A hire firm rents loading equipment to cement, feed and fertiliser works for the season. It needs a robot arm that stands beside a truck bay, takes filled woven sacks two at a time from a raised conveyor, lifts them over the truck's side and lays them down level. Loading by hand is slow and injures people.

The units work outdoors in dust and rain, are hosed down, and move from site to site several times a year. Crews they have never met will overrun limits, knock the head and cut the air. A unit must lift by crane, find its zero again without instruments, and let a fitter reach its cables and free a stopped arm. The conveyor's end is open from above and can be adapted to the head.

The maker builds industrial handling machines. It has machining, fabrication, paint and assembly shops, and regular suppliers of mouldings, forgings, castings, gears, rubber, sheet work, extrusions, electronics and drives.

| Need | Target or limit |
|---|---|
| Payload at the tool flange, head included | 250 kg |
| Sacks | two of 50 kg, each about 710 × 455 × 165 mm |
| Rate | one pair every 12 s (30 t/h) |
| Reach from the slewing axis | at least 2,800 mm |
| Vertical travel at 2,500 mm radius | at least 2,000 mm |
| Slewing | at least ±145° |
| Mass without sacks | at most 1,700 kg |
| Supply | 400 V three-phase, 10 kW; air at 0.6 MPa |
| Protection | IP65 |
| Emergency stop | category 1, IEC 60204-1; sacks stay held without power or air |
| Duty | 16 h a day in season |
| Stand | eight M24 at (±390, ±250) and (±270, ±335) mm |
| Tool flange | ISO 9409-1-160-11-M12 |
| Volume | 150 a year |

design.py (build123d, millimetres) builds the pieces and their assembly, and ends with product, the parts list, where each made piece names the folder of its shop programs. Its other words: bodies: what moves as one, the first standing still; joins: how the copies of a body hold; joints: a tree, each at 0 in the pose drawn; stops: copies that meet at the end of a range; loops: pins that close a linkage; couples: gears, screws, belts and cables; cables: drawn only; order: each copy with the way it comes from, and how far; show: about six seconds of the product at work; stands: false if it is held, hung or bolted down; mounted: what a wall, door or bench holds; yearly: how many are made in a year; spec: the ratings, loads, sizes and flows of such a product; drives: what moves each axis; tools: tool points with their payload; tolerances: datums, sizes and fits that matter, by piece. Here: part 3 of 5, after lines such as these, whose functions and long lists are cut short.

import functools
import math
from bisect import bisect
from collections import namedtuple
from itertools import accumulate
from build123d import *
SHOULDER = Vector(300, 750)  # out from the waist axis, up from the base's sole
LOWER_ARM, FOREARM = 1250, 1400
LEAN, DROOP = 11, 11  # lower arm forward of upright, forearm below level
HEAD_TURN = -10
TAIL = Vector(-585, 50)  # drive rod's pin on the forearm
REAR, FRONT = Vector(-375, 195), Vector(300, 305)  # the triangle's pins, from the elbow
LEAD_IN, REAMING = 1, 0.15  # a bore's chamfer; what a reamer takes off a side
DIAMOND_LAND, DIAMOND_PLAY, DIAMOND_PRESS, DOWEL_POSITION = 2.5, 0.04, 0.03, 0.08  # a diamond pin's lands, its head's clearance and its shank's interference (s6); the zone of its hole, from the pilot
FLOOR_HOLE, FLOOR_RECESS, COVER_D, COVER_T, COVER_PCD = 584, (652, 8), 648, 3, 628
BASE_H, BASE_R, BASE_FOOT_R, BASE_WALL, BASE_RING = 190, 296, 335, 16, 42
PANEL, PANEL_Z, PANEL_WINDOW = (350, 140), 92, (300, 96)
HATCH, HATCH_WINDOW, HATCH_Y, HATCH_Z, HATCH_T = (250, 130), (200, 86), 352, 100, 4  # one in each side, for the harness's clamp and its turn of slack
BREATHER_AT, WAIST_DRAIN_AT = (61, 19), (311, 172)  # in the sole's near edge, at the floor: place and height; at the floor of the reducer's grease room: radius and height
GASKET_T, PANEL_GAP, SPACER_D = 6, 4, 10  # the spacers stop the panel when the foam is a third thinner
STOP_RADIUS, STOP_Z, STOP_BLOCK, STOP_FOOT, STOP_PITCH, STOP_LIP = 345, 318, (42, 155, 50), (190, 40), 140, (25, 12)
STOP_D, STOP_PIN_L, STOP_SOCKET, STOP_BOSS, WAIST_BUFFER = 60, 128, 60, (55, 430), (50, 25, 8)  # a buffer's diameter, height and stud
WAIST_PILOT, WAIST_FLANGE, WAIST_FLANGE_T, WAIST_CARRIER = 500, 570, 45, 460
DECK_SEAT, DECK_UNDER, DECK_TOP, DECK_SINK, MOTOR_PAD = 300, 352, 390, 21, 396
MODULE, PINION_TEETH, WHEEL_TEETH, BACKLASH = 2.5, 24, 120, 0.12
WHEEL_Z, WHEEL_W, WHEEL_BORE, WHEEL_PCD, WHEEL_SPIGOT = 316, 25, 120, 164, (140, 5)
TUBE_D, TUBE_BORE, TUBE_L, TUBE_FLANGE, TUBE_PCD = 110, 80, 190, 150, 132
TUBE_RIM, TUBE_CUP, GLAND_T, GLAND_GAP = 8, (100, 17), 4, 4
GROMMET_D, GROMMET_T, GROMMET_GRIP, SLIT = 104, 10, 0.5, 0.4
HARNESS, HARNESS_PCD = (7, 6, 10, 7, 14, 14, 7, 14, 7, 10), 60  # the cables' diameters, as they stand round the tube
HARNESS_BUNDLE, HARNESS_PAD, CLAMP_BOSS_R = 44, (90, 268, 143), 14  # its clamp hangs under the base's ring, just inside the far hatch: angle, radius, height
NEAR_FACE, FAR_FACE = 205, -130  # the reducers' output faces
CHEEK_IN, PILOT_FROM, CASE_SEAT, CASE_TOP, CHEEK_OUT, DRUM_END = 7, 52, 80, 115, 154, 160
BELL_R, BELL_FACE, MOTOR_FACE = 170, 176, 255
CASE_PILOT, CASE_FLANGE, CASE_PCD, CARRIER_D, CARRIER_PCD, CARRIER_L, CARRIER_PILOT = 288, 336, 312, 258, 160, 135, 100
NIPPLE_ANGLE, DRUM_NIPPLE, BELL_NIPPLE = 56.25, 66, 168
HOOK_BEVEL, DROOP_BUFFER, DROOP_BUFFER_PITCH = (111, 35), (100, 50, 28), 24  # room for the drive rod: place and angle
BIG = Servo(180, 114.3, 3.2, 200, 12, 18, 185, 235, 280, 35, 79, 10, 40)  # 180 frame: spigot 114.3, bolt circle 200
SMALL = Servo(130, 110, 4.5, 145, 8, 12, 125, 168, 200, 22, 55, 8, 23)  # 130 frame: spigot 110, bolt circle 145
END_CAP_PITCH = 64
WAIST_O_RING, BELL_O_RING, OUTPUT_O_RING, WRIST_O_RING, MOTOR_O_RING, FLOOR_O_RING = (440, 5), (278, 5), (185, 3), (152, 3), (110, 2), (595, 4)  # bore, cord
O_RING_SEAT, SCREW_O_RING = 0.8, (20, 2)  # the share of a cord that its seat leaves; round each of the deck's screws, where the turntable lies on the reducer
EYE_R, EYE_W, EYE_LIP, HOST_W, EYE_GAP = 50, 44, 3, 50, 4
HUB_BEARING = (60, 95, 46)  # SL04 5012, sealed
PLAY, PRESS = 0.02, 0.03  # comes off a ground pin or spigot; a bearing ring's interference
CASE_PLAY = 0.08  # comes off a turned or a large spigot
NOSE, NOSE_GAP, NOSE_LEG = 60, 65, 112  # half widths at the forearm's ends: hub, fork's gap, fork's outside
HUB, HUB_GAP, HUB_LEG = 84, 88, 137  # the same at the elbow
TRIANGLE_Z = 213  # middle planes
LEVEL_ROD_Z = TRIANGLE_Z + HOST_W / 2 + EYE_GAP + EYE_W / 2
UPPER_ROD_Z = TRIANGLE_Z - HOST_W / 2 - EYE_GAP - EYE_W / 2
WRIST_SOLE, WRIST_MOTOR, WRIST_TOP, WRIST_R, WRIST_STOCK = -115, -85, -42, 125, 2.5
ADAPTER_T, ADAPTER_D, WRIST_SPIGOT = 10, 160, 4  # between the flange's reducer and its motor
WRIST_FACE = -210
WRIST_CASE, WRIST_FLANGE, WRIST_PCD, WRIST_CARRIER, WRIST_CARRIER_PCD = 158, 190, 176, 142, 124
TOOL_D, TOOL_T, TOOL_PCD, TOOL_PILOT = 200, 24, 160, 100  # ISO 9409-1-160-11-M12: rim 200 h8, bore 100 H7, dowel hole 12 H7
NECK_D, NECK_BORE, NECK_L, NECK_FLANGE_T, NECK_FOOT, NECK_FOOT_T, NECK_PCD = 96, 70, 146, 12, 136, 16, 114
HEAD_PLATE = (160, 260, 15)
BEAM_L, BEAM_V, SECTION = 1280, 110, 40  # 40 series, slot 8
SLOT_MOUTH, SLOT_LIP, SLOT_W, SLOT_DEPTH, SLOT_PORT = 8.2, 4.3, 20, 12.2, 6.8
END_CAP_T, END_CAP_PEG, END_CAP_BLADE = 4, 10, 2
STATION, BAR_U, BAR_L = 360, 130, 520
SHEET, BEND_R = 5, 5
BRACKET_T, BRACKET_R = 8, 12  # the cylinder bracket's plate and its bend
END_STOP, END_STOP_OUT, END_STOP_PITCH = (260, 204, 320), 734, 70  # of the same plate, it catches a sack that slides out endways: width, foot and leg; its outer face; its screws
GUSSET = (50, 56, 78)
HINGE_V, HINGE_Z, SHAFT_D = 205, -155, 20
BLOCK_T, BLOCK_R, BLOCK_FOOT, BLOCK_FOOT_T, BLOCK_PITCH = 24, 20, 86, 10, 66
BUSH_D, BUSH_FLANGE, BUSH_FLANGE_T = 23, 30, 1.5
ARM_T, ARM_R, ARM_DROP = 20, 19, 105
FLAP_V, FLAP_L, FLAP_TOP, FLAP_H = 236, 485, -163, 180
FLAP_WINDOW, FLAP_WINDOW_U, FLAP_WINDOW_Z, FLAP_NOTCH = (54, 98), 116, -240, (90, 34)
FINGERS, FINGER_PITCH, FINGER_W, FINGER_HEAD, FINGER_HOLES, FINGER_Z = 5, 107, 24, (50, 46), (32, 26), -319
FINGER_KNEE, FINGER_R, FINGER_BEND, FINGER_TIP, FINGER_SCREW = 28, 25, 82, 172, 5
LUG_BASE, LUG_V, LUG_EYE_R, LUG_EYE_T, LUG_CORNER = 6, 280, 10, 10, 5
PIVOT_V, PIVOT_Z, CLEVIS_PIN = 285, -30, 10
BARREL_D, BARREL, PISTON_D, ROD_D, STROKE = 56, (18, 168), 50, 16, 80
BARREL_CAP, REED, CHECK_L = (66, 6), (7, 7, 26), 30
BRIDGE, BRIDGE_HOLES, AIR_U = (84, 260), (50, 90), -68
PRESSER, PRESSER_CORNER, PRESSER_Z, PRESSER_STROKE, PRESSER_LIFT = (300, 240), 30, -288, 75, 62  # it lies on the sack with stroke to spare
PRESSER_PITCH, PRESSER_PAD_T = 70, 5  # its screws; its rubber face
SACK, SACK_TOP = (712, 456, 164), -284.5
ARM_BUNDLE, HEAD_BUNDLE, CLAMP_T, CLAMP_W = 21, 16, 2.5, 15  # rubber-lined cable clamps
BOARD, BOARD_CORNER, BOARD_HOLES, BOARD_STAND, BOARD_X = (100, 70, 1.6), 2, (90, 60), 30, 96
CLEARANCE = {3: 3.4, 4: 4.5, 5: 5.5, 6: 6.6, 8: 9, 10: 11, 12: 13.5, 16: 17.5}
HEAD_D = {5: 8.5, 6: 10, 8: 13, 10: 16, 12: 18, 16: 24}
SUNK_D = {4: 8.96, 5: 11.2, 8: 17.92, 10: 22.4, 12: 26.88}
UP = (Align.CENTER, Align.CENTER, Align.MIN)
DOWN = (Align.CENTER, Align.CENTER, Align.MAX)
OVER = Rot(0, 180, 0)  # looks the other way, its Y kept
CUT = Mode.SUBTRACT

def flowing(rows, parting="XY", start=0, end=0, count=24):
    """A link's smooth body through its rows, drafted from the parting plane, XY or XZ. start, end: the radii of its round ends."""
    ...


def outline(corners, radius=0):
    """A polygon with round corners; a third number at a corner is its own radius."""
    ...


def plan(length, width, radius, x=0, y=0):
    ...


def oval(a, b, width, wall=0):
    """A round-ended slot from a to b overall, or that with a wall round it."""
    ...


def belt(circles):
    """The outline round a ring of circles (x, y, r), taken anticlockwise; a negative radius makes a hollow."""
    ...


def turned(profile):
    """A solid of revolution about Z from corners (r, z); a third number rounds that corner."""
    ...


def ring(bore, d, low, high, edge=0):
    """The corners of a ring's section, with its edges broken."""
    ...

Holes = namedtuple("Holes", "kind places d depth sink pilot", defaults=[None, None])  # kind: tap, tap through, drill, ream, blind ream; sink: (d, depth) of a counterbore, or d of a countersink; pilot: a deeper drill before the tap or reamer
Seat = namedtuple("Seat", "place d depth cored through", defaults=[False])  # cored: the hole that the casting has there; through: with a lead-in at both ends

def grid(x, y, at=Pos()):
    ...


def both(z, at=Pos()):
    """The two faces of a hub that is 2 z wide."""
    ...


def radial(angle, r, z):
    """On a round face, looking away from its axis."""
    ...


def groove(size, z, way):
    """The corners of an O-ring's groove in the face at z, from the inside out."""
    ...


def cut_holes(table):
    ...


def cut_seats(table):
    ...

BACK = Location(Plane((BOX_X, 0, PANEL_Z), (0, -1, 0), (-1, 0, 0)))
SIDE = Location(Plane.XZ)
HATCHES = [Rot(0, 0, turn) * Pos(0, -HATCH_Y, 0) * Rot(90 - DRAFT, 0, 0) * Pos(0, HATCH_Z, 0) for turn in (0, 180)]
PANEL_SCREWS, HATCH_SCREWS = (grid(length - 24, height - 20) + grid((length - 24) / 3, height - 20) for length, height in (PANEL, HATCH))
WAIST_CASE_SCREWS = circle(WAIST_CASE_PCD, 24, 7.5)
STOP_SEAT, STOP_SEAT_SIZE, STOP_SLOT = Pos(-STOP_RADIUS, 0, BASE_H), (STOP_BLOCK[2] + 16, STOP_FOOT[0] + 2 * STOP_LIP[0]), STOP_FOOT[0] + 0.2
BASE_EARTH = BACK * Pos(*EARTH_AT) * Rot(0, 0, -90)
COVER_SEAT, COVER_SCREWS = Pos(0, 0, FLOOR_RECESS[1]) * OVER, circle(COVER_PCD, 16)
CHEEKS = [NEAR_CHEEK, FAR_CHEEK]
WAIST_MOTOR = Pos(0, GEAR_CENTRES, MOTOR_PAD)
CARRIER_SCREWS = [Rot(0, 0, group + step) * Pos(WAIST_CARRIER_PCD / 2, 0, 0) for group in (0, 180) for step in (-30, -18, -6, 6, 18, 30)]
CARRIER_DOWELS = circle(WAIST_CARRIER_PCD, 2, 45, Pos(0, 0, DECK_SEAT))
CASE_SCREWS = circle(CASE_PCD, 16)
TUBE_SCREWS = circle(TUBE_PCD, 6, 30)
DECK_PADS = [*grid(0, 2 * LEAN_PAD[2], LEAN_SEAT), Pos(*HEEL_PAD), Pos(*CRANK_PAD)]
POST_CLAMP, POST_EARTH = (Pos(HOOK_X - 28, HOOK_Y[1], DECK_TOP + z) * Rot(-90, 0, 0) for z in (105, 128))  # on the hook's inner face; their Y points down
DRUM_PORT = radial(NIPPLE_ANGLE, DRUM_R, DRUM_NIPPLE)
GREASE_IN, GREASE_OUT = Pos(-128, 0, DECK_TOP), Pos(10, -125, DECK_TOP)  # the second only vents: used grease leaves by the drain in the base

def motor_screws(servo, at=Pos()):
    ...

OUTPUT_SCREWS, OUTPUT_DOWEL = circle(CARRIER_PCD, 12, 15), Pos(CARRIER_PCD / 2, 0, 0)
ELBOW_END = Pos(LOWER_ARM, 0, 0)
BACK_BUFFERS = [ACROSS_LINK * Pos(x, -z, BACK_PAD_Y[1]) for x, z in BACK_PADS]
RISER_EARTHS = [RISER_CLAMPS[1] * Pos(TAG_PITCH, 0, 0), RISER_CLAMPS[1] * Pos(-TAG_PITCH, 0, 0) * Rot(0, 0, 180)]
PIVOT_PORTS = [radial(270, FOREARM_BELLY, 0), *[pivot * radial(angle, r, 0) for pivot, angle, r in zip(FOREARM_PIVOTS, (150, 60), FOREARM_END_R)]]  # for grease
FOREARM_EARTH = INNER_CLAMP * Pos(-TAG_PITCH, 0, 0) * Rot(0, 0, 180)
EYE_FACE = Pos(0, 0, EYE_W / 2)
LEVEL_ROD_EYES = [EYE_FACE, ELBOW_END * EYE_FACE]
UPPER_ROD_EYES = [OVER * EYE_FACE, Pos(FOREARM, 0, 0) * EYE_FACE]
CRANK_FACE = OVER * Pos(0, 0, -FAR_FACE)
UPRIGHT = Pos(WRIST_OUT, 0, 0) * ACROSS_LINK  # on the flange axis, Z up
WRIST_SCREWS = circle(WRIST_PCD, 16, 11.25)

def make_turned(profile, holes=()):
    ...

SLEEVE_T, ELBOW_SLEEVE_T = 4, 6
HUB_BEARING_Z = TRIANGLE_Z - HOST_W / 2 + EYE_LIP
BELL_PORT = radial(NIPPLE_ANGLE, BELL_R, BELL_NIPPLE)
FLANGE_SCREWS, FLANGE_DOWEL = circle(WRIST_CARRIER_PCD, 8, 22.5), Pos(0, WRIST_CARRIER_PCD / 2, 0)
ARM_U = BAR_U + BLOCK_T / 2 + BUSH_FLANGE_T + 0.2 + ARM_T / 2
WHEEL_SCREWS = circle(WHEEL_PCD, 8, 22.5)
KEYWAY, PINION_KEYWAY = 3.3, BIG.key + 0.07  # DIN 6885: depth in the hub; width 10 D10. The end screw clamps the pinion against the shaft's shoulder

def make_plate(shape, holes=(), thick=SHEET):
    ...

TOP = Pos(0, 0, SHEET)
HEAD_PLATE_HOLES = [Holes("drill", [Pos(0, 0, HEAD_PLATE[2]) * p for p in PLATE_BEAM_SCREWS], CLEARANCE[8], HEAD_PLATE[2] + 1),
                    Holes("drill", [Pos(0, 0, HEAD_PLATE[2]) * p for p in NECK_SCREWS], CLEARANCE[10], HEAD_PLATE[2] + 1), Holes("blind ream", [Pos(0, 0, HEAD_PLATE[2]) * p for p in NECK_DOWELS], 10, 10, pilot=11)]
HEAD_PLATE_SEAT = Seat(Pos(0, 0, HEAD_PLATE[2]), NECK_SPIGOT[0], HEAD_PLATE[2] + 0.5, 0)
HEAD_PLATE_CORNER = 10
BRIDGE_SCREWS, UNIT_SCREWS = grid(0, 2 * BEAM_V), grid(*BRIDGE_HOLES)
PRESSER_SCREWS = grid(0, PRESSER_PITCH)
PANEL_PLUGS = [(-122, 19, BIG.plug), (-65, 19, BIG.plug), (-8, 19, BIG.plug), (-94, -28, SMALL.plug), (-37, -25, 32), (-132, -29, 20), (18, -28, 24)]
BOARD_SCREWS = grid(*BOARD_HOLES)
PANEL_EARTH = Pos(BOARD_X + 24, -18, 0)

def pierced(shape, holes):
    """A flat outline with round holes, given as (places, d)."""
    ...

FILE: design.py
def make_head_plate():
    with BuildPart() as plate:
        extrude(plan(*HEAD_PLATE[:2], HEAD_PLATE_CORNER), HEAD_PLATE[2])
        cut_seats([HEAD_PLATE_SEAT])
        cut_holes(HEAD_PLATE_HOLES)
    return plate.part


def cover_flat():
    with BuildSketch() as disc:
        Circle(COVER_D / 2)
    return pierced(disc.sketch, [(COVER_SCREWS, CLEARANCE[6])])


def bridge_flat():
    return pierced(plan(*BRIDGE, 6), [(BRIDGE_SCREWS + UNIT_SCREWS, CLEARANCE[8])])


def presser_flat(screw_hole=CLEARANCE[8]):
    return pierced(plan(*PRESSER, PRESSER_CORNER), [(PRESSER_SCREWS, screw_hole), (grid(180, 130), 40)])


def pad_flat():
    return presser_flat(screw_hole=16)


def panel_flat():
    return pierced(plan(*PANEL, 8), [(PANEL_SCREWS, CLEARANCE[6]), *[([Pos(x, y, 0)], d + 0.5) for x, y, d in PANEL_PLUGS]])


def hatch_flat():
    return pierced(plan(*HATCH, 8), [(HATCH_SCREWS, CLEARANCE[6])])


def gasket_flat(size, window, screws):
    with BuildSketch() as flat:
        add(pierced(plan(*size, 8), [(screws, SPACER_D)]))
        RectangleRounded(*window, 10, mode=CUT)
    return flat.sketch


HARNESS_SHARES = [math.asin(d / (HARNESS_BUNDLE - d)) for d in HARNESS]
HARNESS_PLACES = [Rot(0, 0, 360 * (end - share / 2) / sum(HARNESS_SHARES)) * Pos(HARNESS_PCD / 2, 0, 0) for share, end in zip(HARNESS_SHARES, accumulate(HARNESS_SHARES))]


def grommet_flat():
    """Each cable, with its plugs on, is laid in through a slit; the gland squeezes the slits shut."""
    with BuildSketch() as disc:
        Circle(GROMMET_D / 2)
        for place, d in zip(HARNESS_PLACES, HARNESS):
            with Locations(place):
                Circle((d - GROMMET_GRIP) / 2, mode=CUT)
                Rectangle(GROMMET_D / 2, SLIT, align=(Align.MIN, Align.CENTER), mode=CUT)
    return disc.sketch


def gland_flat():
    """Half a ring, which goes on beside the cables."""
    with BuildSketch() as half:
        Circle(TUBE_FLANGE / 2)
        Circle(TUBE_BORE / 2, mode=CUT)
        split(bisect_by=Plane((0, GLAND_GAP / 2, 0), z_dir=(0, 1, 0)))
        fillet(half.vertices(), 2)
    return pierced(half.sketch, [(TUBE_SCREWS[:3], CLEARANCE[6])])


FINGER_PLACES = [Pos((k - (FINGERS - 1) / 2) * FINGER_PITCH, FINGER_Z, 0) for k in range(FINGERS)]
FINGER_SCREWS = grid(*FINGER_HOLES)
ARM_SCREW_Z = (HINGE_Z - 34, HINGE_Z - ARM_DROP + 14)
ARM_SCREWS = [Pos(u * ARM_U, z, 0) for u in (-1, 1) for z in ARM_SCREW_Z]
FLAP_HOLES = [Holes("tap through", [TOP * f * p for f in FINGER_PLACES for p in FINGER_SCREWS], FINGER_SCREW, SHEET)]


def flap_flat():
    end, low, notch = FLAP_L / 2, FLAP_TOP - FLAP_H, FLAP_NOTCH[0] / 2
    with BuildSketch() as flat:
        add(pierced(outline([(-end, low), (end, low), (end, FLAP_TOP), (notch + 12, FLAP_TOP), (notch - 12, FLAP_TOP - FLAP_NOTCH[1]), (12 - notch, FLAP_TOP - FLAP_NOTCH[1]), (-notch - 12, FLAP_TOP), (-end, FLAP_TOP)], 4),
                    [(ARM_SCREWS, CLEARANCE[8])]))
        for u in (-1, 1):
            add(plan(*FLAP_WINDOW, 4, u * FLAP_WINDOW_U, FLAP_WINDOW_Z), mode=CUT)
    return flat.sketch


def bend_over(width, radius, angle, leg=None, thick=SHEET):
    """A bend that begins on the X axis, runs to -Y and curls up toward +Z, and the leg after it."""
    with BuildPart() as bend:
        with BuildSketch(Plane.XZ):
            Rectangle(width, thick, align=(Align.CENTER, Align.MIN))
        hinge = Axis((0, 0, radius + thick), (-1, 0, 0))
        revolve(axis=hinge, revolution_arc=angle)
        add(make_plate(leg, thick=thick).rotate(hinge, angle))
    return bend.part


def finger_head():
    w, h, s = FINGER_HEAD[0] / 2, FINGER_HEAD[1] / 2, FINGER_W / 2
    return pierced(outline([(-s, -FINGER_KNEE - h, 0), (s, -FINGER_KNEE - h, 0), (s, -h - 10, 10), (w, -h), (w, h), (-w, h), (-w, -h), (-s, -h - 10, 10)], 4), [(FINGER_SCREWS, CLEARANCE[FINGER_SCREW])])


def finger_tip():
    s = FINGER_W / 2
    return outline([(-s, -FINGER_TIP, 10), (s, -FINGER_TIP, 10), (s, 0, 0), (-s, 0, 0)])


def make_finger():
    with BuildPart() as finger:
        add(make_plate(finger_head()))
        with Locations((0, -FINGER_KNEE - FINGER_HEAD[1] / 2)):
            add(bend_over(FINGER_W, FINGER_R, FINGER_BEND, finger_tip()))
    return finger.part


# An angle's foot lies on z = 0 with its heel toward -Y; its leg stands up, with the outer face at y = 0.
HEEL = BEND_R + SHEET
LEG = Location(Plane((0, SHEET, 0), (1, 0, 0), (0, 1, 0))) * Rot(0, 0, 180)  # the leg's inner face: its Y is up


def make_angle(foot, leg, width, holes, thick=SHEET, radius=BEND_R):
    with BuildPart() as angle:
        add(make_plate(foot, thick=thick))
        with Locations((0, radius + thick)):
            add(bend_over(width, radius, 90, leg, thick))
        cut_holes(holes)
    return angle.part


GUSSET_FOOT_SCREW = Pos(0, 36, SHEET)
GUSSET_LEG_SCREWS = [LEG * Pos(0, z, 0) for z in (SECTION / 2, 1.5 * SECTION)]
GUSSET_HOLES = [Holes("drill", [GUSSET_FOOT_SCREW, *GUSSET_LEG_SCREWS], CLEARANCE[8], SHEET + 1)]


def gusset_flats():
    s = GUSSET[0] / 2
    return outline([(-s, HEEL, 0), (s, HEEL, 0), (s, GUSSET[1]), (-s, GUSSET[1])], 5), outline([(-s, HEEL - GUSSET[2]), (s, HEEL - GUSSET[2]), (s, 0, 0), (-s, 0, 0)], 5)


BRACKET_W, BRACKET_FOOT, BRACKET_HEEL = 2 * SECTION - 4, 54, BRACKET_R + BRACKET_T
BRACKET_REACH, BRACKET_X = PIVOT_V - BEAM_V - SECTION / 2, PIVOT_Z + SECTION
BRACKET_SCREWS = grid(SECTION, 0, Pos(0, BRACKET_HEEL + 8, BRACKET_T))
BRACKET_PIN = Pos(BRACKET_X, BRACKET_T, BRACKET_REACH) * Rot(-90, 0, 0)
BRACKET_HOLES = [Holes("drill", BRACKET_SCREWS, CLEARANCE[8], BRACKET_T + 1), Holes("ream", [BRACKET_PIN], CLEVIS_PIN, BRACKET_T + 1)]


def bracket_flats():
    s, tip = BRACKET_W / 2, BRACKET_HEEL - BRACKET_REACH - 13
    return (outline([(-s, BRACKET_HEEL, 0), (s, BRACKET_HEEL, 0), (s, BRACKET_FOOT), (-s, BRACKET_FOOT)], 5),
            outline([(BRACKET_X - 13, tip, 12), (BRACKET_X + 13, tip, 12), (BRACKET_X + 13, tip + 50, 30), (s, -22, 10), (s, 0, 0), (-s, 0, 0), (-s, -22, 10), (BRACKET_X - 13, tip + 50, 30)]))


def make_gusset():
    return make_angle(*gusset_flats(), GUSSET[0], GUSSET_HOLES)


def make_cylinder_bracket():
    return make_angle(*bracket_flats(), BRACKET_W, BRACKET_HOLES, BRACKET_T, BRACKET_R)


END_STOP_SCREWS = grid(2 * BEAM_V, END_STOP_PITCH, Pos(0, END_STOP[1] - 18 - END_STOP_PITCH / 2, BRACKET_T))
END_STOP_HOLES = [Holes("drill", END_STOP_SCREWS, CLEARANCE[8], BRACKET_T + 1)]


def end_stop_flats():
    s, end, tip = END_STOP[0] / 2, END_STOP[1], BRACKET_HEEL - END_STOP[2]
    return outline([(-s, BRACKET_HEEL, 0), (s, BRACKET_HEEL, 0), (s, end), (-s, end)], 5), outline([(-s, tip), (s, tip), (s, 0, 0), (-s, 0, 0)], 30)


def make_end_stop():
    return make_angle(*end_stop_flats(), END_STOP[0], END_STOP_HOLES, BRACKET_T, BRACKET_R)


BAR_UNDER = -3 * SECTION
BLOCK_H = BAR_UNDER - HINGE_Z
BLOCK_FOOT_SCREWS = grid(BLOCK_PITCH, 0, Pos(0, BLOCK_H - BLOCK_FOOT_T, 0) * Rot(90, 0, 0))
BLOCK_HOLES = [Holes("drill", BLOCK_FOOT_SCREWS, CLEARANCE[8], BLOCK_FOOT_T + 1)]
BLOCK_SEAT = Seat(Pos(0, 0, BLOCK_T / 2), BUSH_D - PRESS, BLOCK_T + 1, 0)

def block_outline():
    s, under = BLOCK_FOOT / 2, BLOCK_H - BLOCK_FOOT_T
    return outline([(-BLOCK_R, -BLOCK_R, 16), (BLOCK_R, -BLOCK_R, 16), (BLOCK_R, under, 5.5), (s, under), (s, BLOCK_H), (-s, BLOCK_H), (-s, under), (-BLOCK_R, under, 5.5)], 1)


ARM_FACE = FLAP_V - HINGE_V
ARM_HOLES = [Holes("tap through", [Pos(ARM_FACE, z - HINGE_Z, 0) * Rot(0, 90, 0) for z in ARM_SCREW_Z], 8, 16), Holes("tap through", [Pos(-ARM_R, 0, 0) * Rot(0, -90, 0)], 8, ARM_R - 8)]
ARM_SEAT = Seat(Pos(0, 0, ARM_T / 2), SHAFT_D, ARM_T + 1, 0)


def arm_outline():
    return outline([(-ARM_R, ARM_R, 13), (-ARM_R, -ARM_R, 13), (ARM_FACE - 16, -ARM_R - 4, 6), (ARM_FACE - 16, -ARM_DROP, 3), (ARM_FACE, -ARM_DROP, 1), (ARM_FACE, -8, 3), (ARM_R - 4, ARM_R, 13)])


STOP_PADS = both(STOP_BLOCK[0] / 2, Pos(0, STOP_Z - BASE_H, 0) * Rot(0, 90, 0))
STOP_BLOCK_HOLES = [Holes("drill", grid(STOP_PITCH, 0, Pos(0, STOP_FOOT[1], 0) * Rot(-90, 0, 0)), CLEARANCE[16], STOP_FOOT[1] + 1), Holes("tap", STOP_PADS, WAIST_BUFFER[2], 12)]


def stop_outline(stock=0):
    post, top, foot, high = STOP_BLOCK[0] / 2, STOP_BLOCK[1], STOP_FOOT[0] / 2 + stock, STOP_FOOT[1]
    return outline([(-foot, -stock, 0), (foot, -stock, 0), (foot, high, 0), (post, high, 8), (post, top), (-post, top), (-post, high, 8), (-foot, high, 0)], 3)


def make_block(shape, thick, seats, holes):
    with BuildPart() as block:
        extrude(shape, thick / 2, both=True)
        cut_seats(seats)
        cut_holes(holes)
    return block.part


def make_hinge_block():
    return make_block(block_outline(), BLOCK_T, [BLOCK_SEAT], BLOCK_HOLES)


def make_flap_arm():
    return make_block(arm_outline(), ARM_T, [ARM_SEAT], ARM_HOLES)


def make_stop_block():
    return make_block(stop_outline(), STOP_BLOCK[2], [], STOP_BLOCK_HOLES)


LUG_H = LUG_V - FLAP_V - 2 * SHEET
LUG_HOLES = [Holes("drill", [Pos(0, 0, LUG_BASE) * p for p in FINGER_SCREWS], CLEARANCE[FINGER_SCREW], LUG_BASE + 1), Holes("ream", [Pos(LUG_EYE_T / 2, 0, LUG_H) * Rot(0, 90, 0)], CLEVIS_PIN, LUG_EYE_T + 1)]


def make_rod_lug():
    with BuildPart() as lug:
        Box(*FINGER_HEAD, LUG_BASE, align=UP)
        with BuildSketch(Plane.YZ):
            Rectangle(2 * LUG_EYE_R, LUG_H + LUG_EYE_R, align=(Align.CENTER, Align.MIN))
        extrude(amount=LUG_EYE_T / 2, both=True)
        chamfer(lug.edges().filter_by(Axis.X).group_by(Axis.Z)[-1], LUG_CORNER)
        cut_holes(LUG_HOLES)
    return lug.part


def make_brake_board():
    return make_plate(pierced(plan(*BOARD[:2], BOARD_CORNER), [(BOARD_SCREWS, 3.2)]), thick=BOARD[2])


# ================================================================ bought parts
def socket(af, top, depth):
    with BuildSketch(Plane.XY.offset(top)) as hexagon:
        RegularPolygon(af / 2, 6, major_radius=False)
    extrude(hexagon.sketch, -depth, mode=CUT)


KEY_AF = {3: 2.5, 4: 3, 5: 4, 6: 5, 8: 6, 10: 8, 12: 10, 16: 14}


@functools.cache
def make_screw(name):
    """ISO4762, ISO7380, ISO10642, ISO7045 or ISO4026, by its name."""
    standard, size = name.split()
    d, length = map(int, size[1:].split("x"))
    r = d / 2
    shank = [(0, -length), (r - 0.6, -length), (r, 0.6 - length)]
    with BuildPart() as screw:
        if standard == "ISO4762":
            add(turned(shank + [(r, 0), (HEAD_D[d] / 2, 0), (HEAD_D[d] / 2, 0.9 * d), (HEAD_D[d] * 0.44, d), (0, d)]))
            socket(KEY_AF[d], d, 0.55 * d)
        elif standard == "ISO10642":
            add(turned(shank + [(r, r - SUNK_D[d] / 2), (SUNK_D[d] / 2, 0), (0, 0)]))
            socket(KEY_AF[d] * 0.8, 0, 0.44 * d)
        elif standard == "ISO4026":
            add(turned(shank + [(r, 0), (0, 0)]))
            socket(r, 0, r)
        else:
            head, high = (0.875 * d, 0.55 * d) if standard == "ISO7380" else (0.933 * d, 0.8 * d)
            add(turned(shank + [(r, 0), (head, 0), (head, 0.2 * high), (0.8 * head, 0.65 * high), (0.42 * head, high), (0, high)]))
            socket(0.62 * d, high, 0.6 * high)
    return screw.part


def make_dowel(d, length):
    return turned([(0, 0), (0.4 * d, 0), (d / 2, 0.1 * d), (d / 2, length - 0.1 * d), (0.4 * d, length), (0, length)])


def make_diamond_pin(d, shank, head):
    """z = 0 is the face that its shank is pressed into. Its head bears on two lands, at +-Y: it clocks a piece that a pilot centres, and leaves it free along X."""
    r, pressed, land, tip = (d - DIAMOND_PLAY) / 2, (d + DIAMOND_PRESS) / 2, DIAMOND_LAND / 2, 0.1 * d
    with BuildPart() as pin:
        add(turned([(0, 0), (r, 0), (r, head - tip), (r - tip, head), (0, head)]))
        extrude(outline([(-d / 3, 0), (-land, -d / 2), (land, -d / 2), (d / 3, 0), (land, d / 2), (-land, d / 2)]), head, mode=Mode.INTERSECT)
        add(turned([(0, -shank), (pressed - tip, -shank), (pressed, tip - shank), (pressed, 0), (0, 0)]))
    return pin.part


def make_rings(size, tapered=False):
    """A rolling bearing's outer ring, and its inner ring with the rollers; a tapered one's cone is widest at the top."""
    a, b, w = size[0] / 2, size[1] / 2, size[2]
    middle, rise, rib = (a + b) / 2, (b - a) / 5, w / 5

    def race(gap):
        if tapered:
            return [(middle + 1.6 * rise + gap, w), (middle + gap, 0)]
        return [(middle + gap, w), (middle + gap, w - rib + gap), (middle + rise + gap, w - rib + gap), (middle + rise + gap, rib - gap), (middle + gap, rib - gap), (middle + gap, 0)]
    return turned([(b - 0.6, 0), (b, 0.6), (b, w - 0.6), (b - 0.6, w), *race(0.04)]), turned([(a + 0.6, 0), (a, 0.6), (a, w - 0.6), (a + 0.6, w), *race(0)])


def make_lip_seal(size):
    a, b, w = size[0] / 2, size[1] / 2, size[2]
    return turned([(a + 1.5, w), (b, w), (b, 0), (b - 2, 0), (b - 2, w - 2), (a + 3, w - 2), (a + 2, 1), (a, 1), (a, 2.5)])


def make_o_ring(size):
    with BuildPart() as o_ring:
        Torus(sum(size) / 2, size[1] / 2)
    return o_ring.part


def lying(size):
    """From the floor of an O-ring's seat to its middle."""
    return Pos(0, 0, O_RING_SEAT * size[1] / 2)


def octagon(across, corner):
    a, b = across / 2, across / 2 - corner
    return outline([(a, -b), (a, b), (b, a), (-b, a), (-a, b), (-a, -b), (-b, -a), (b, -a)], 4)


def make_stator(servo):
    """Flange, ribbed frame, winding and both bearings; z = 0 is the flange's face, and the shaft points down."""
    size, shaft = servo.frame, servo.shaft / 2 + 5.1
    with BuildPart() as motor:
        extrude(octagon(size, size * 0.06), servo.flange)
        extrude(octagon(size - 4, size * 0.28), servo.stack)
        with BuildSketch(Plane.XY.offset(servo.flange + 10)):
            with PolarLocations(size / 2 - 2, 4), GridLocations(0, size * 0.16, 1, 3):
                Rectangle(6, size * 0.05)
        extrude(amount=servo.stack - servo.flange - 20, mode=CUT)
        Cylinder(servo.spigot / 2 - PLAY, servo.spigot_l, align=DOWN)
        bore, turns, end = size * 0.26, size * 0.4, servo.stack - 14
        add(turned([(0, -5), (shaft, -5), (shaft, 16), (turns, 16), (turns, 20), (bore + 2, 20), (bore, 30), (bore, end - 14), (bore + 2, end - 4), (turns, end - 4), (turns, end), (shaft, end), (shaft, servo.stack), (0, servo.stack)]), mode=CUT)
        cut_holes([Holes("drill", motor_screws(servo, Pos(0, 0, servo.flange)), CLEARANCE[servo.screw], servo.flange + 1)])
    return motor.part


def make_rotor(servo):
    """Keyed shaft, magnets, brake disc and the encoder's hub."""
    r, size = servo.shaft / 2 - PLAY / 2, servo.frame
    neck, drum, disc = servo.shaft / 2 + 5, size * 0.26 - 1, servo.stack + 10
    with BuildPart() as rotor:
        add(turned([(0, -servo.shaft_l), (r - 1, -servo.shaft_l), (r, 1 - servo.shaft_l), (r, -4), (neck, -4), (neck, 17), (neck + 6, 17), (neck + 6, 30), (drum, 30), (drum, servo.stack - 28), (neck + 6, servo.stack - 28), (neck + 6, servo.stack - 14.2), (neck, servo.stack - 14.2),
                    (neck, disc), (size * 0.33, disc), (size * 0.33, disc + 5), (12, disc + 5), (12, servo.brake + 8), (22, servo.brake + 8), (22, servo.brake + 10), (0, servo.brake + 10)]))
        with Locations((r, 0, -servo.shaft_l / 2 - 2)):
            Box(6, servo.key - 0.04, servo.shaft_l - 16)
        cut_holes(shaft_holes(servo))
    return rotor.part


def shaft_holes(servo):
    return [Holes("tap", [OVER * Pos(0, 0, servo.shaft_l)], 10 if servo is BIG else 6, 24)]


def power_socket(servo):
    return Pos(0, -servo.frame / 2 - 14, (servo.stack + servo.brake) / 2) * Rot(90, 0, 0)


def encoder_socket(servo):
    return Pos(0, -servo.frame * 0.32 - 14, (servo.brake + servo.cap) / 2) * Rot(90, 0, 0)


def plug_pitch(d):
    return 1.5 if d == BIG.plug else 1


def socket_thread(place, d):
    return [{"male": True, "d": d, "pitch": plug_pitch(d), "from": list(place.position), "to": list((place * Pos(0, 0, -10)).position)}]


def cap_screws(servo, z):
    return grid(0, END_CAP_PITCH, Pos(0, 0, z)) if servo is BIG else []


def brake_holes(servo):
    return [Holes("tap", [p], 5, 12) for p in cap_screws(servo, servo.brake)]


def make_brake(servo):
    """The spring-applied brake in its housing, with the keyed power socket and the rating plate."""
    size, disc = servo.frame, servo.stack + 10
    with BuildPart() as brake:
        with BuildSketch(Plane.XY.offset(servo.stack)):
            add(octagon(size - 4, size * 0.28))
        extrude(amount=servo.brake - servo.stack)
        chamfer(brake.edges().group_by(Axis.Z)[-1], 3)
        add(turned([(0, servo.stack), (size * 0.2, servo.stack), (size * 0.2, disc - 0.3), (size * 0.35, disc - 0.3), (size * 0.35, disc + 5.3), (16, disc + 5.3), (16, servo.brake), (0, servo.brake)]), mode=CUT)
        with Locations(power_socket(servo)):
            Cylinder(servo.plug / 2, 18, align=DOWN)
        with Locations((size / 2 - 2, 0, (servo.stack + servo.brake) / 2)):
            Box(2, size / 3, 30)
        cut_holes(brake_holes(servo))
    return brake.part


def make_encoder(servo):
    """The absolute encoder's board and reader under the end cap, with the keyed M17 socket."""
    size = servo.frame * 0.64
    with BuildPart() as cap:
        with BuildSketch(Plane.XY.offset(servo.brake)):
            add(octagon(size, size * 0.28))
        extrude(amount=servo.cap - servo.brake)
        fillet(cap.edges().group_by(Axis.Z)[-1], 3.5)
        room, low = size * 0.42, servo.brake
        add(turned([(0, low), (room, low), (room, low + 11), (0, low + 11)]), mode=CUT)
        add(turned([(6, low + 11), (6, low + 13), (room, low + 13), (room, servo.cap - 4), (0, servo.cap - 4), (0, low + 11)]), mode=CUT)
        with Locations(encoder_socket(servo)):
            Cylinder(8.5, 16, align=DOWN)
        for place in cap_screws(servo, servo.cap):
            with Locations(place):
                Cylinder(5, servo.cap - low, align=DOWN)
                Cylinder(CLEARANCE[5] / 2, servo.cap - low, align=DOWN, mode=CUT)
    return cap.part


def plug_length(d):
    return 70 if d == BIG.plug else 42


def make_plug(d):
    """A screwed plug; z = 0 is the socket's face."""
    r, end = d / 2, plug_length(d)
    return turned([(r, -10), (r + 2.5, -10), (r + 2.5, 10), (r, 12), (r, end - 14), (r * 0.7, end - 10), (r * 0.7, end), (0, end), (0, 0), (r, 0)])


def plug_thread(d):
    return [{"male": False, "d": d, "pitch": plug_pitch(d), "from": [0, 0, -10], "to": [0, 0, 0]}]


def make_panel_socket(d):
    """A bulkhead socket or air coupling; z = 0 is the panel's outer face."""
    r = d / 2
    return turned([(0, -SHEET - 16), (r, -SHEET - 16), (r, 0), (r + 5, 0), (r + 5, 4), (r - 1, 4), (r - 1, 24), (r * 0.6, 24), (r * 0.6, 8), (0, 8)])


BATTERY_L = 56


def make_battery_holder(d):
    """Its cell is changed from outside, under the screw cap."""
    r = d / 2
    return turned([(0, -BATTERY_L), (r - 1.5, -BATTERY_L), (r - 1.5, -SHEET - 16), (r, -SHEET - 16), (r, 0), (r + 5, 0), (r + 5, 4), (r + 2, 4), (r + 2, 16, 2), (0, 16)])


def make_ring_nut(d):
    return turned(ring(d, d + 10, -SHEET - 6, -SHEET))


# Cycloidal reducers: the case with its pin ring and main bearings, the carrier with cranks and discs, and the input gear. z = 0 is the output face, but the base's sole for the waist's.
def make_arm_case():
    a, p, f = CARRIER_D / 2 + 0.1, (CASE_PILOT - CASE_PLAY) / 2, CASE_FLANGE / 2
    return make_turned([(a, 10), (p - 2, 10), (p, 12), (p, CASE_SEAT), (f, CASE_SEAT), (f, CASE_TOP), (p, CASE_TOP), (p, CARRIER_L + 9), (p - 1, CARRIER_L + 10), (a, CARRIER_L + 10), (a, 100), (a - 8, 100), (a - 8, 40), (a, 40)],
                       [Holes("drill", [Pos(0, 0, CASE_TOP) * s for s in CASE_SCREWS], CLEARANCE[12], CASE_TOP - CASE_SEAT + 1), Holes("drill", [radial(NIPPLE_ANGLE, p, DRUM_NIPPLE)], 6, p - a + 9)])


def make_arm_carrier():
    r, p = CARRIER_D / 2, (CARRIER_PILOT - PLAY) / 2
    return make_turned([(0, -6), (p - 1, -6), (p, -5), (p, 0), *groove(OUTPUT_O_RING, 0, 1), (106, 0), (106, 8), (r, 8), (r, 39.9), (r - 8, 39.9), (r - 8, 100.1), (r, 100.1), (r, CARRIER_L), (17, CARRIER_L), (17, 84), (0, 84)],
                       [Holes("drill", [Pos(0, 0, CARRIER_L) * s for s in OUTPUT_SCREWS], CLEARANCE[16], CARRIER_L + 1, (25, 11)), Holes("ream", [OUTPUT_DOWEL * OVER], 10, 12)])


def make_input_gear(servo, face, tip, d, sleeve):
    """The reducer's sun gear, bored and keyed for the motor's shaft."""
    end, screw = face - servo.shaft_l, shaft_holes(servo)[0].d
    with BuildPart() as gear:
        add(turned([(CLEARANCE[screw] / 2, tip), (d / 2 - 1, tip), (d / 2, tip + 1), (d / 2, end - 7), (sleeve / 2 - 1, end - 5), (sleeve / 2, end - 3), (sleeve / 2, face - 5), (servo.shaft / 2, face - 5), (servo.shaft / 2, end), (CLEARANCE[screw] / 2, end)]))
        with Locations((0, 0, end + 2)):
            Box(servo.shaft / 2 + KEYWAY, servo.key, servo.shaft_l, align=(Align.MIN, Align.CENTER, Align.MIN), mode=CUT)
    return gear.part


ARM_GEAR_TIP = MOTOR_FACE - BIG.shaft_l - 80
WRIST_LIFT = WRIST_MOTOR - WRIST_FACE
WRIST_SEAT = WRIST_SOLE - ADAPTER_T - WRIST_FACE
WRIST_GEAR_TIP = WRIST_LIFT - SMALL.shaft_l - 20
WRIST_CARRIER_HOLES = [Holes("tap", [OVER * p for p in FLANGE_SCREWS], 10, 20), Holes("ream", [OVER * FLANGE_DOWEL], 8, 10)]
WRIST_INLET, WRIST_DRAIN = radial(90, WRIST_FLANGE / 2, WRIST_SEAT - 10), radial(270, WRIST_CASE / 2 + 3.5, 15)  # for grease; the plug seats on the end of its thread
WRIST_PORTS = [Holes("tap", [WRIST_INLET], 10, 12, pilot=25), Holes("tap", [WRIST_DRAIN], 10, 10, pilot=13)]


def make_wrist_case():
    a, p, f = WRIST_CARRIER / 2 + 0.1, (WRIST_CASE - PLAY) / 2, WRIST_FLANGE / 2
    return make_turned([(a, 4), (p - 1, 4), (p, 5), (p, WRIST_SEAT - 20), (f, WRIST_SEAT - 20), (f, WRIST_SEAT), (p, WRIST_SEAT), (p, WRIST_SEAT + WRIST_SPIGOT - 0.5), (p - 0.5, WRIST_SEAT + WRIST_SPIGOT), (a, WRIST_SEAT + WRIST_SPIGOT), (a, 66), (a - 5, 66), (a - 5, 28), (a, 28)],
                       [Holes("drill", [Pos(0, 0, WRIST_SEAT) * s for s in WRIST_SCREWS], CLEARANCE[8], 21), *WRIST_PORTS])


def make_wrist_carrier():
    r, p = WRIST_CARRIER / 2, (TOOL_PILOT - PLAY) / 2
    return make_turned([(0, -6), (p - 1, -6), (p, -5), (p, 0), (r, 0), (r, 27.9), (r - 5, 27.9), (r - 5, 66.1), (r, 66.1), (r, WRIST_SEAT + 3), (19, WRIST_SEAT + 3), (19, 62), (11, 62), (11, 40), (0, 40)], WRIST_CARRIER_HOLES)


WAIST_CARRIER_HOLES = [Holes("tap", [Pos(0, 0, DECK_SEAT) * p for p in CARRIER_SCREWS], 16, 32), Holes("ream", CARRIER_DOWELS, 12, 24)]
WAIST_PORT = Holes("drill", [radial(0, WAIST_PILOT / 2, WAIST_DRAIN_AT[1])], 8, (WAIST_PILOT - WAIST_CARRIER) / 2 + 1)  # between its lower main bearing and its lip seal, in line with the base's drain
WAIST_SUN_HOLES = [Holes("tap", [Pos(0, 0, DECK_SEAT) * p for p in WHEEL_SCREWS], 8, 18)]


def make_waist_case():
    a, p, f, top = WAIST_CARRIER / 2 + 0.1, (WAIST_PILOT - CASE_PLAY) / 2, WAIST_FLANGE / 2, BASE_H + WAIST_FLANGE_T
    return make_turned([(a, BASE_H - 36), (p - 2, BASE_H - 36), (p, BASE_H - 34), (p, BASE_H), (f, BASE_H), (f, top), (p, top), (p, DECK_SEAT - 12), (a, DECK_SEAT - 12), (a, 255), (a - 12, 255), (a - 12, 190), (a, 190)],
                       [Holes("drill", [Pos(0, 0, top) * s for s in WAIST_CASE_SCREWS], CLEARANCE[12], WAIST_FLANGE_T + 1), WAIST_PORT])


def make_waist_carrier():
    r, low = (WAIST_CARRIER - CASE_PLAY) / 2, BASE_H - 34
    floor, roof = (WAIST_DRAIN_AT[1] + way * WAIST_PORT.d / 2 for way in (-1, 2))
    return make_turned([(60, low), (r, low), (r, floor), (r - 12, floor), (r - 12, roof), (r, roof), (r, 189.9), (r - 12, 189.9), (r - 12, 255.1), (r, 255.1), (r, DECK_SEAT), *groove(WAIST_O_RING, DECK_SEAT, -1)[::-1], (95, DECK_SEAT), (95, 259.9), (60, 259.9), (TUBE_D / 2, 240), (TUBE_D / 2, 215)], WAIST_CARRIER_HOLES)  # its centre seal grips the cable tube


def make_waist_sun():
    r, floor = WHEEL_SPIGOT[0] / 2, DECK_SEAT - WHEEL_SPIGOT[1] - 1
    return make_turned([(WHEEL_BORE / 2, 260), (94.9, 260), (94.9, DECK_SEAT), (r + 0.5, DECK_SEAT), (r, DECK_SEAT - 0.5), (r, floor), (WHEEL_BORE / 2, floor)], WAIST_SUN_HOLES)


def make_buffer(d, height, stud):
    """A polyurethane pad on a steel plate with a stud."""
    return turned([(0, -1.25 * stud), (stud / 2, -1.25 * stud), (stud / 2, 0), (d / 2, 0), (d / 2, height, 6), (0, height)])


DROOP_BUFFER_HOLES = [Holes("tap", grid(0, DROOP_BUFFER_PITCH), 8, 14)]


def make_droop_buffer():
    """A polyurethane block under a steel plate with two tapped bushes."""
    with BuildPart() as pad:
        extrude(plan(*DROOP_BUFFER[:2], 5), -DROOP_BUFFER[2])
        fillet(pad.edges().group_by(Axis.Z)[0], 3)
        cut_holes(DROOP_BUFFER_HOLES)
    return pad.part


def make_nipple():
    with BuildPart() as nipple:
        add(turned([(0, -8), (5, -8), (5, 0), (3, 6), (2.4, 11), (3.2, 13), (2, 16), (0, 16)]))
        with BuildSketch():
            RegularPolygon(6.5, 6, major_radius=False)
        extrude(amount=6)
    return nipple.part


def make_breather():
    """Water and air leave through its sintered plug."""
    with BuildPart() as breather:
        Cylinder(6, 10, align=DOWN)
        with BuildSketch():
            RegularPolygon(8.5, 6, major_radius=False)
        extrude(amount=9)
        Cylinder(3, 20, mode=CUT)
    return breather.part


def in_clamp(d):
    """From a clamp's screw to the middle of its bundle, which runs along X."""
    return Pos(0, d / 2 + 12, d / 2 + CLAMP_T)


def make_cable_clamp(d):
    middle = in_clamp(d).position
    with BuildPart() as clamp:
        with BuildSketch(Plane.YZ):
            add(plan(middle.Y + 9, CLAMP_T, 0, (middle.Y - 9) / 2, CLAMP_T / 2))
            with Locations((middle.Y, middle.Z)):
                Circle(d / 2 + CLAMP_T - 0.5)
                Circle(d / 2, mode=CUT)
        extrude(amount=CLAMP_W / 2, both=True)
        Cylinder(4.2, 2 * CLAMP_T, mode=CUT)
    return clamp.part


TAG_T, TAG_END = 1, (18, 0, 2.75)


def make_earth_tag():
    with BuildPart() as tag:
        extrude(belt([(0, 0, 5), (8, 0, 2)]), TAG_T)
        with Locations(Pos(*TAG_END) * Rot(0, 90, 0)):
            Cylinder(2.7, 11, align=DOWN)
        Cylinder(2.65, 4 * TAG_T, mode=CUT)
    return tag.part


def make_slot_nut():
    """z = 0 is the profile's face, and the slot runs along X; a sprung ball keeps it where it is put."""
    with BuildPart() as nut:
        with BuildSketch(Plane.YZ):
            Polygon((-3.9, -1), (-3.9, -SLOT_LIP), (-8, -SLOT_LIP), (-8, -8), (-5.5, -10.5), (5.5, -10.5), (8, -8), (8, -SLOT_LIP), (3.9, -SLOT_LIP), (3.9, -1), align=None)
        extrude(amount=10, both=True)
        with Locations((7, 0, 2 - SLOT_DEPTH)):
            Sphere(2)
        Cylinder(4, 24, mode=CUT)
    return nut.part


def make_end_cap():
    """Its two pegs are pressed into a beam's bores; one is a blade, which gives way to their pitch."""
    r = (SLOT_PORT + PRESS) / 2
    with BuildPart() as cap:
        extrude(plan(SECTION, 2 * SECTION, 4), END_CAP_T)
        fillet(cap.edges().group_by(Axis.Z)[-1], 1.5)
        with Locations(*grid(0, SECTION)):
            add(turned([(0, -END_CAP_PEG), (r - 0.5, -END_CAP_PEG), (r, LEAD_IN - END_CAP_PEG), (r, 0), (0, 0)]))
        with Locations(*grid(0, END_CAP_BLADE + SLOT_PORT, Pos(0, SECTION / 2, 0))):
            Box(2 * SLOT_PORT, SLOT_PORT, END_CAP_PEG, align=DOWN, mode=CUT)
    return cap.part


def make_bush():
    r = SHAFT_D / 2 + 0.04  # E10
    return turned([(r, BUSH_FLANGE_T), (BUSH_FLANGE / 2, BUSH_FLANGE_T), (BUSH_FLANGE / 2, 0), (BUSH_D / 2, 0), (BUSH_D / 2, -20), (r, -20)])


CLEVIS_W = 20
PIN_SPAN = math.hypot(PIVOT_V - LUG_V, PIVOT_Z - FINGER_Z)


def clevis(z, way, gap, throat, length):
    """A fork round the X axis at z, whose stem runs along Z by way."""
    with BuildPart() as fork:
        with BuildSketch(Plane.YZ):
            add(plan(CLEVIS_W, length + 10, 0, 0, z + way * (length - 10) / 2) & oval((0, z - way * 10), (0, z + way * (length + 20)), CLEVIS_W))
            with Locations((0, z)):
                Circle(CLEVIS_PIN / 2, mode=CUT)
        extrude(amount=CLEVIS_W / 2, both=True)
        with Locations((0, 0, z)):
            Box(gap, CLEVIS_W + 2, 2 * throat, mode=CUT)
    return fork.part


def make_barrel():
    """z = 0 is the rear clevis's pin, and the rod points down."""
    r, (top, end) = BARREL_D / 2, BARREL
    with BuildPart() as barrel:
        add(turned([(0, -top), (r, -top, 2), (r, -top - 22), (r - 1, -top - 22), (r - 1, 22 - end), (r, 22 - end), (r, -end, 2), (ROD_D / 2 + 0.05, -end), (ROD_D / 2 + 0.05, 25 - end),
                    (PISTON_D / 2, 25 - end), (PISTON_D / 2, STROKE + 45.2 - end), (0, STROKE + 45.2 - end)]))
        add(turned([(0, -top), (BARREL_CAP[0] / 2, -top, 1.5), (BARREL_CAP[0] / 2, -top - BARREL_CAP[1], 1.5), (0, -top - BARREL_CAP[1])]))
        add(clevis(0, -1, BRACKET_T + 0.4, top - 0.5, top + 2))
        with Locations(*BARREL_PORTS):
            Cylinder(9.5, 12, align=DOWN)
            Cylinder(G_QUARTER[0] / 2, 10, align=DOWN, mode=CUT)
        with Locations(*BARREL_REEDS):
            Box(REED[2], REED[1], REED[0] + 1, align=DOWN)
    return barrel.part


G_QUARTER = 13.2, 1.337  # G1/4: diameter, pitch
BARREL_PORTS = [Pos(-BARREL_CAP[0] / 2 - 1, 0, -z) * Rot(0, -90, 0) * Rot(0, 0, turn) for z, turn in ((BARREL[0] + 12, 0), (BARREL[1] - 12, 180))]
BARREL_REEDS = [Pos(BARREL_D / 2 - 1 + REED[0], 0, -z) * Rot(0, 90, 0) for z in (BARREL[1] - 35 - STROKE, BARREL[1] - 35)]
PILOT_TAPS = [Pos(-14, y, 12) * Rot(0, -90, 0) for y in (-4, 4)]
CHECK_BUTTON, CHECK_NEEDLE = (radial(angle, 15, 12) for angle in (0, 90))


def pipe_thread(male, place=Pos()):
    return {"male": male, "d": G_QUARTER[0], "pitch": G_QUARTER[1], "from": list(place.position), "to": list((place * Pos(0, 0, -9 if male else -10)).position)}


def make_check_valve():
    """It locks a cylinder's port until the other port's hose has pressure, or its button is pressed. Its needle, with a lock nut, throttles the air that leaves."""
    r = G_QUARTER[0] / 2
    with BuildPart() as valve:
        add(turned([(0, -9), (r, -9), (r, 0), (10, 0), (10, 22, 2), (6, 22), (6, CHECK_L), (0, CHECK_L)]))
        with Locations(*PILOT_TAPS, CHECK_BUTTON, CHECK_NEEDLE):
            Cylinder(3.2, 8, align=DOWN)
    return valve.part


def make_piston():
    low = 25.1 - BARREL[1]
    with BuildPart() as rod:
        add(turned([(0, low + 20), (PISTON_D / 2 - 0.05, low + 20), (PISTON_D / 2 - 0.05, low), (ROD_D / 2, low), (ROD_D / 2, 30 - PIN_SPAN), (0, 30 - PIN_SPAN)]))
        add(clevis(-PIN_SPAN, 1, LUG_EYE_T + 0.4, 20, 32))
    return rod.part


def make_clevis_pin():
    r, groove = CLEVIS_PIN / 2 - 0.025, -CLEVIS_W - 0.2
    return turned([(0, groove - 4), (r - 0.6, groove - 4), (r, groove - 3.4), (r, groove - 1.05), (4, groove - 1.05), (4, groove), (r, groove), (r, 0), (7.5, 0), (7.5, 2.5), (0, 2.5)])


def make_clip():
    with BuildPart() as clip:
        add(turned(ring(8, 16, 0, 1)))
        Box(10, 7, 3, align=(Align.MIN, Align.CENTER, Align.CENTER), mode=CUT)
    return clip.part


BRIDGE_Z = -2 * SECTION - SHEET
GUIDE, GUIDE_ROD, GUIDE_PITCH = (72, 148, 120), 20, 116
GUIDE_HOLES = [Holes("tap", UNIT_SCREWS, 8, 14)]
GUIDE_PORTS = [Pos(GUIDE[0] / 2, 0, -z) * Rot(0, 90, 0) * Rot(0, 0, turn) for z, turn in ((50, 180), (100, 0))]
GUIDE_REEDS = [Pos(GUIDE[0] / 2 + REED[0], y, z) * Rot(0, 90, 0) for y, z in ((40, 21 + PRESSER_STROKE - GUIDE[2]), (54, 21 - GUIDE[2]))]
RAM_FACE = PRESSER_Z + SHEET - BRIDGE_Z
RAM_HOLES = [Holes("tap through", [Pos(0, 0, RAM_FACE) * OVER * p for p in PRESSER_SCREWS], 8, 12)]


def make_guide_body():
    """A guided cylinder; z = 0 is its mounting face."""
    rod, bore, top = GUIDE_ROD / 2 + 0.05, PISTON_D / 2, 27.2 + PRESSER_STROKE - GUIDE[2]
    with BuildPart() as body:
        extrude(plan(*GUIDE[:2], 5), -GUIDE[2])
        add(turned([(0, -GUIDE[2]), (rod, -GUIDE[2]), (rod, 15 - GUIDE[2]), (bore, 15 - GUIDE[2]), (bore, top), (0, top)]), mode=CUT)
        with Locations(*grid(0, GUIDE_PITCH, Pos(0, 0, -GUIDE[2]))):
            Cylinder(rod, GUIDE[2] - 4, align=UP, mode=CUT)
        with Locations(*GUIDE_PORTS):
            Cylinder(G_QUARTER[0] / 2, 10, align=DOWN, mode=CUT)
        with Locations(*GUIDE_REEDS):
            Box(REED[2], REED[1], REED[0] + 1, align=DOWN)
        cut_holes(GUIDE_HOLES)
    return body.part


def make_guide_ram():
    rod, piston, low = GUIDE_ROD / 2, PISTON_D / 2 - 0.05, 15.1 - GUIDE[2] + PRESSER_STROKE - PRESSER_LIFT
    with BuildPart() as ram:
        with BuildSketch(Plane.XY.offset(RAM_FACE)):
            RectangleRounded(60, GUIDE[1] - 4, 4)
        extrude(amount=12)
        add(turned([(0, RAM_FACE + 6), (rod, RAM_FACE + 6), (rod, low), (piston, low), (piston, low + 12), (0, low + 12)]))
        with Locations(*grid(0, GUIDE_PITCH, Pos(0, 0, RAM_FACE + 6))):
            Cylinder(rod, -RAM_FACE - 6 - PRESSER_LIFT - 6, align=UP)
        cut_holes(RAM_HOLES)
    return ram.part


AIR_HOLES = [Holes("tap", grid(BRIDGE_HOLES[0], 0), 8, 12)]
TANK_R, TANK_L, TANK_Z = 32, 132, -44
FILTER_AT, BLEED_AT = (Pos(x, 0, TANK_Z - TANK_R - 2) * OVER for x in (-40, 30))


def make_air_tank():
    with BuildPart() as tank:
        with Locations(Pos(0, 0, TANK_Z) * Rot(0, 90, 0)):
            add(turned([(0, -TANK_L / 2), (TANK_R, -TANK_L / 2, 24), (TANK_R, TANK_L / 2, 24), (0, TANK_L / 2)]))
        extrude(plan(BRIDGE_HOLES[0] + 20, 20, 3), -20)
        with Locations(FILTER_AT, BLEED_AT):
            Cylinder(11, 12, align=DOWN)
            Cylinder(G_QUARTER[0] / 2, 10, align=DOWN, mode=CUT)
        cut_holes(AIR_HOLES)
    return tank.part


def make_regulator():
    r = G_QUARTER[0] / 2
    return turned([(0, -9), (r, -9), (r, 0), (11, 0), (11, 6), (24, 6, 3), (24, 34), (19, 36), (19, 56, 12), (0, 56)])


def make_bleed_valve():
    r = G_QUARTER[0] / 2
    return turned([(0, -9), (r, -9), (r, 0), (9, 0), (9, 16), (3, 16), (3, 21), (8, 21), (8, 26, 2), (0, 26)])


VALVES = (120, 56, 24)
VALVE_INPUTS = [[Pos(way * (VALVES[0] / 2 - 9), 8 * k - 24, 5) for k in range(7)] for way in (-1, 1)]


def make_valve_island():
    with BuildPart() as island:
        Box(*VALVES, align=DOWN)
        with GridLocations(19, 0, 6, 1), Locations((0, 0, -VALVES[2])):
            Box(18, VALVES[1] + 24, 30, align=DOWN)
        with Locations(*VALVE_INPUTS[0], *VALVE_INPUTS[1]):
            Cylinder(3.2, 6, align=DOWN)
        cut_holes(AIR_HOLES)
    return island.part


def make_switch():
    return turned([(0, -14), (3, -14), (3, -8), (4, -8), (4, 0), (6.5, 0), (6.5, 3), (3.5, 3), (3.5, 6, 1), (0, 6)])


def make_standoff():
    return turned([(0, -5), (1.5, -5), (1.5, 0), (3, 0), (3, BOARD_STAND), (1.5, BOARD_STAND), (1.5, BOARD_STAND - 8), (0, BOARD_STAND - 8)])


def make_sack():
    """A filled sack that sags between the fingers and is dented by the presser; z = 0 is its top."""
    length, width, high = (v / 2 for v in SACK)
    rows = [(way * x, -w, w, h, 2.8) for way in (-1, 1) for x, w, h in ((length, width - 4, 16), (length - 40, width - 2, 52), (length - 130, width, 76), (60, width, high))[::-way]]
    with BuildPart() as sack:
        add(flowing(rows, count=16).moved(Pos(0, 0, -high)))
        knee = Vector(FLAP_V + SHEET - FINGER_R, FINGER_Z - FINGER_HEAD[1] / 2 - FINGER_KNEE - SACK_TOP)
        down = Vector(0, -1).rotate(Axis.Z, 90 - FINGER_BEND)
        along = down.rotate(Axis.Z, -90)
        a, b = knee + down * FINGER_R - along * 60, knee + down * FINGER_R + along * (FINGER_TIP + 6)
        with BuildSketch(*[Plane.YZ.offset(p.position.X) for p in FINGER_PLACES]):
            Polygon(a, b, b + down * 70, a + down * 70, align=None)
            mirror(about=Plane.YZ)
        extrude(amount=FINGER_W / 2 + 3, both=True, mode=CUT)
        dent = Pos(0, 0, PRESSER_Z - PRESSER_PAD_T - SACK_TOP)
        extrude(dent * plan(PRESSER[0] + 4, PRESSER[1] + 4, PRESSER_CORNER), 15, dir=(0, 0, 1), mode=CUT)
    return sack.part


# ================================================================ where everything stands
def link(point, z=0, angle=0):
    return SIDE * Pos(point.X, point.Y, z) * Rot(0, 0, angle)


ELBOW = SHOULDER + Vector(LOWER_ARM, 0).rotate(Axis.Z, 90 - LEAN)
WRIST = ELBOW + Vector(FOREARM, 0).rotate(Axis.Z, -DROOP)
THROW = TAIL.rotate(Axis.Z, -DROOP)
AT_LOWER_ARM, AT_FOREARM, AT_WRIST = link(SHOULDER, 0, 90 - LEAN), link(ELBOW, 0, -DROOP), link(WRIST)
AT_CRANK = link(SHOULDER, 0, math.degrees(math.atan2(THROW.Y, THROW.X)))
AT_DRIVE_ROD, AT_LEVEL_ROD = link(SHOULDER + THROW, 0, 90 - LEAN), link(SHOULDER + REAR, LEVEL_ROD_Z, 90 - LEAN)
AT_TRIANGLE, AT_UPPER_ROD = link(ELBOW, TRIANGLE_Z), link(ELBOW + FRONT, UPPER_ROD_Z, -DROOP)
EYES = [AT_DRIVE_ROD * EYE_FACE, *[AT_LEVEL_ROD * p for p in LEVEL_ROD_EYES], *[AT_UPPER_ROD * p for p in UPPER_ROD_EYES]]
FORKS = [AT_DRIVE_ROD * ELBOW_END, AT_WRIST]
AT_FORK_FLANGES, AT_ELBOW_SLEEVE = [fork * OVER * Pos(0, 0, NOSE_LEG) for fork in FORKS], AT_LOWER_ARM * ELBOW_END * OVER * Pos(0, 0, HUB_LEG)
OUTPUTS = [AT_LOWER_ARM * Pos(0, 0, NEAR_FACE), AT_CRANK * CRANK_FACE]
AT_WRIST_REDUCER = AT_WRIST * UPRIGHT * Pos(0, 0, WRIST_FACE)
AT_FLANGE = AT_WRIST_REDUCER * Rot(0, 0, HEAD_TURN)

AT_TOOL_FLANGE = AT_FLANGE * Pos(0, 0, -TOOL_T)
AT_HEAD = AT_TOOL_FLANGE * Pos(0, 0, -NECK_L - HEAD_PLATE[2])
BIG_MOTORS = [WAIST_MOTOR * Rot(0, 0, -90), *[cheek * Pos(0, 0, MOTOR_FACE) for cheek in CHEEKS]]
BIG_ROTORS = [WAIST_MOTOR * Rot(0, 0, 180 / PINION_TEETH), *BIG_MOTORS[1:]]
SMALL_MOTOR = AT_WRIST_REDUCER * Pos(0, 0, WRIST_LIFT) * Rot(0, 0, 180)
AT_PINION = BIG_ROTORS[0] * Pos(0, 0, -BIG.shaft_l - 1)
MOTORS = [*[(m, BIG) for m in BIG_MOTORS], (SMALL_MOTOR, SMALL)]
WASHERS = [*[eye * Pos(0, 0, -EYE_W - EYE_GAP - HOST_W) * OVER for eye in EYES], *[fork * OVER * Pos(0, 0, NOSE_LEG + SLEEVE_T) for fork in FORKS], AT_PINION * OVER]
AT_ELBOW_WASHER = link(ELBOW, HUB_BEARING_Z + HUB_BEARING[2])
AT_PANEL, *AT_HATCHES = (face * Pos(0, 0, PANEL_GAP) for face in (BACK, *HATCHES))
EARTHS = [BASE_EARTH, AT_PANEL * PANEL_EARTH * OVER, POST_EARTH, *[AT_LOWER_ARM * p for p in RISER_EARTHS], AT_FOREARM * FOREARM_EARTH]
BUFFERS = [*DECK_PADS, *[AT_LOWER_ARM * p for p in BACK_BUFFERS]]
NIPPLES = [GREASE_IN, *[cheek * port for port in (DRUM_PORT, BELL_PORT) for cheek in CHEEKS], AT_WRIST_REDUCER * WRIST_INLET, *[AT_FOREARM * p for p in PIVOT_PORTS]]
AT_COVER = COVER_SEAT * Pos(0, 0, COVER_T)
PANEL_FACE = AT_PANEL * TOP
PANEL_SOCKETS = [PANEL_FACE * Pos(x, y, 0) for x, y, _ in PANEL_PLUGS]
BOARD_FOOT = AT_PANEL * Pos(BOARD_X, 0, 0) * OVER
AT_BOARD = BOARD_FOOT * Pos(0, 0, BOARD_STAND)

STATIONS = [AT_HEAD * Pos(way * STATION, 0, 0) for way in (-1, 1)]
SIDES = [station * Rot(0, 0, turn) for station in STATIONS for turn in (180, 0)]  # each flap hangs on its side's +Y
ALONG = Location(Plane.YZ)
AT_STOP = STOP_SEAT * ALONG
BEAMS = [AT_HEAD * Pos(0, way * BEAM_V, -SECTION) * ALONG for way in (-1, 1)]
BEAM_ENDS = [p for beam in BEAMS for p in both(BEAM_L / 2, beam)]
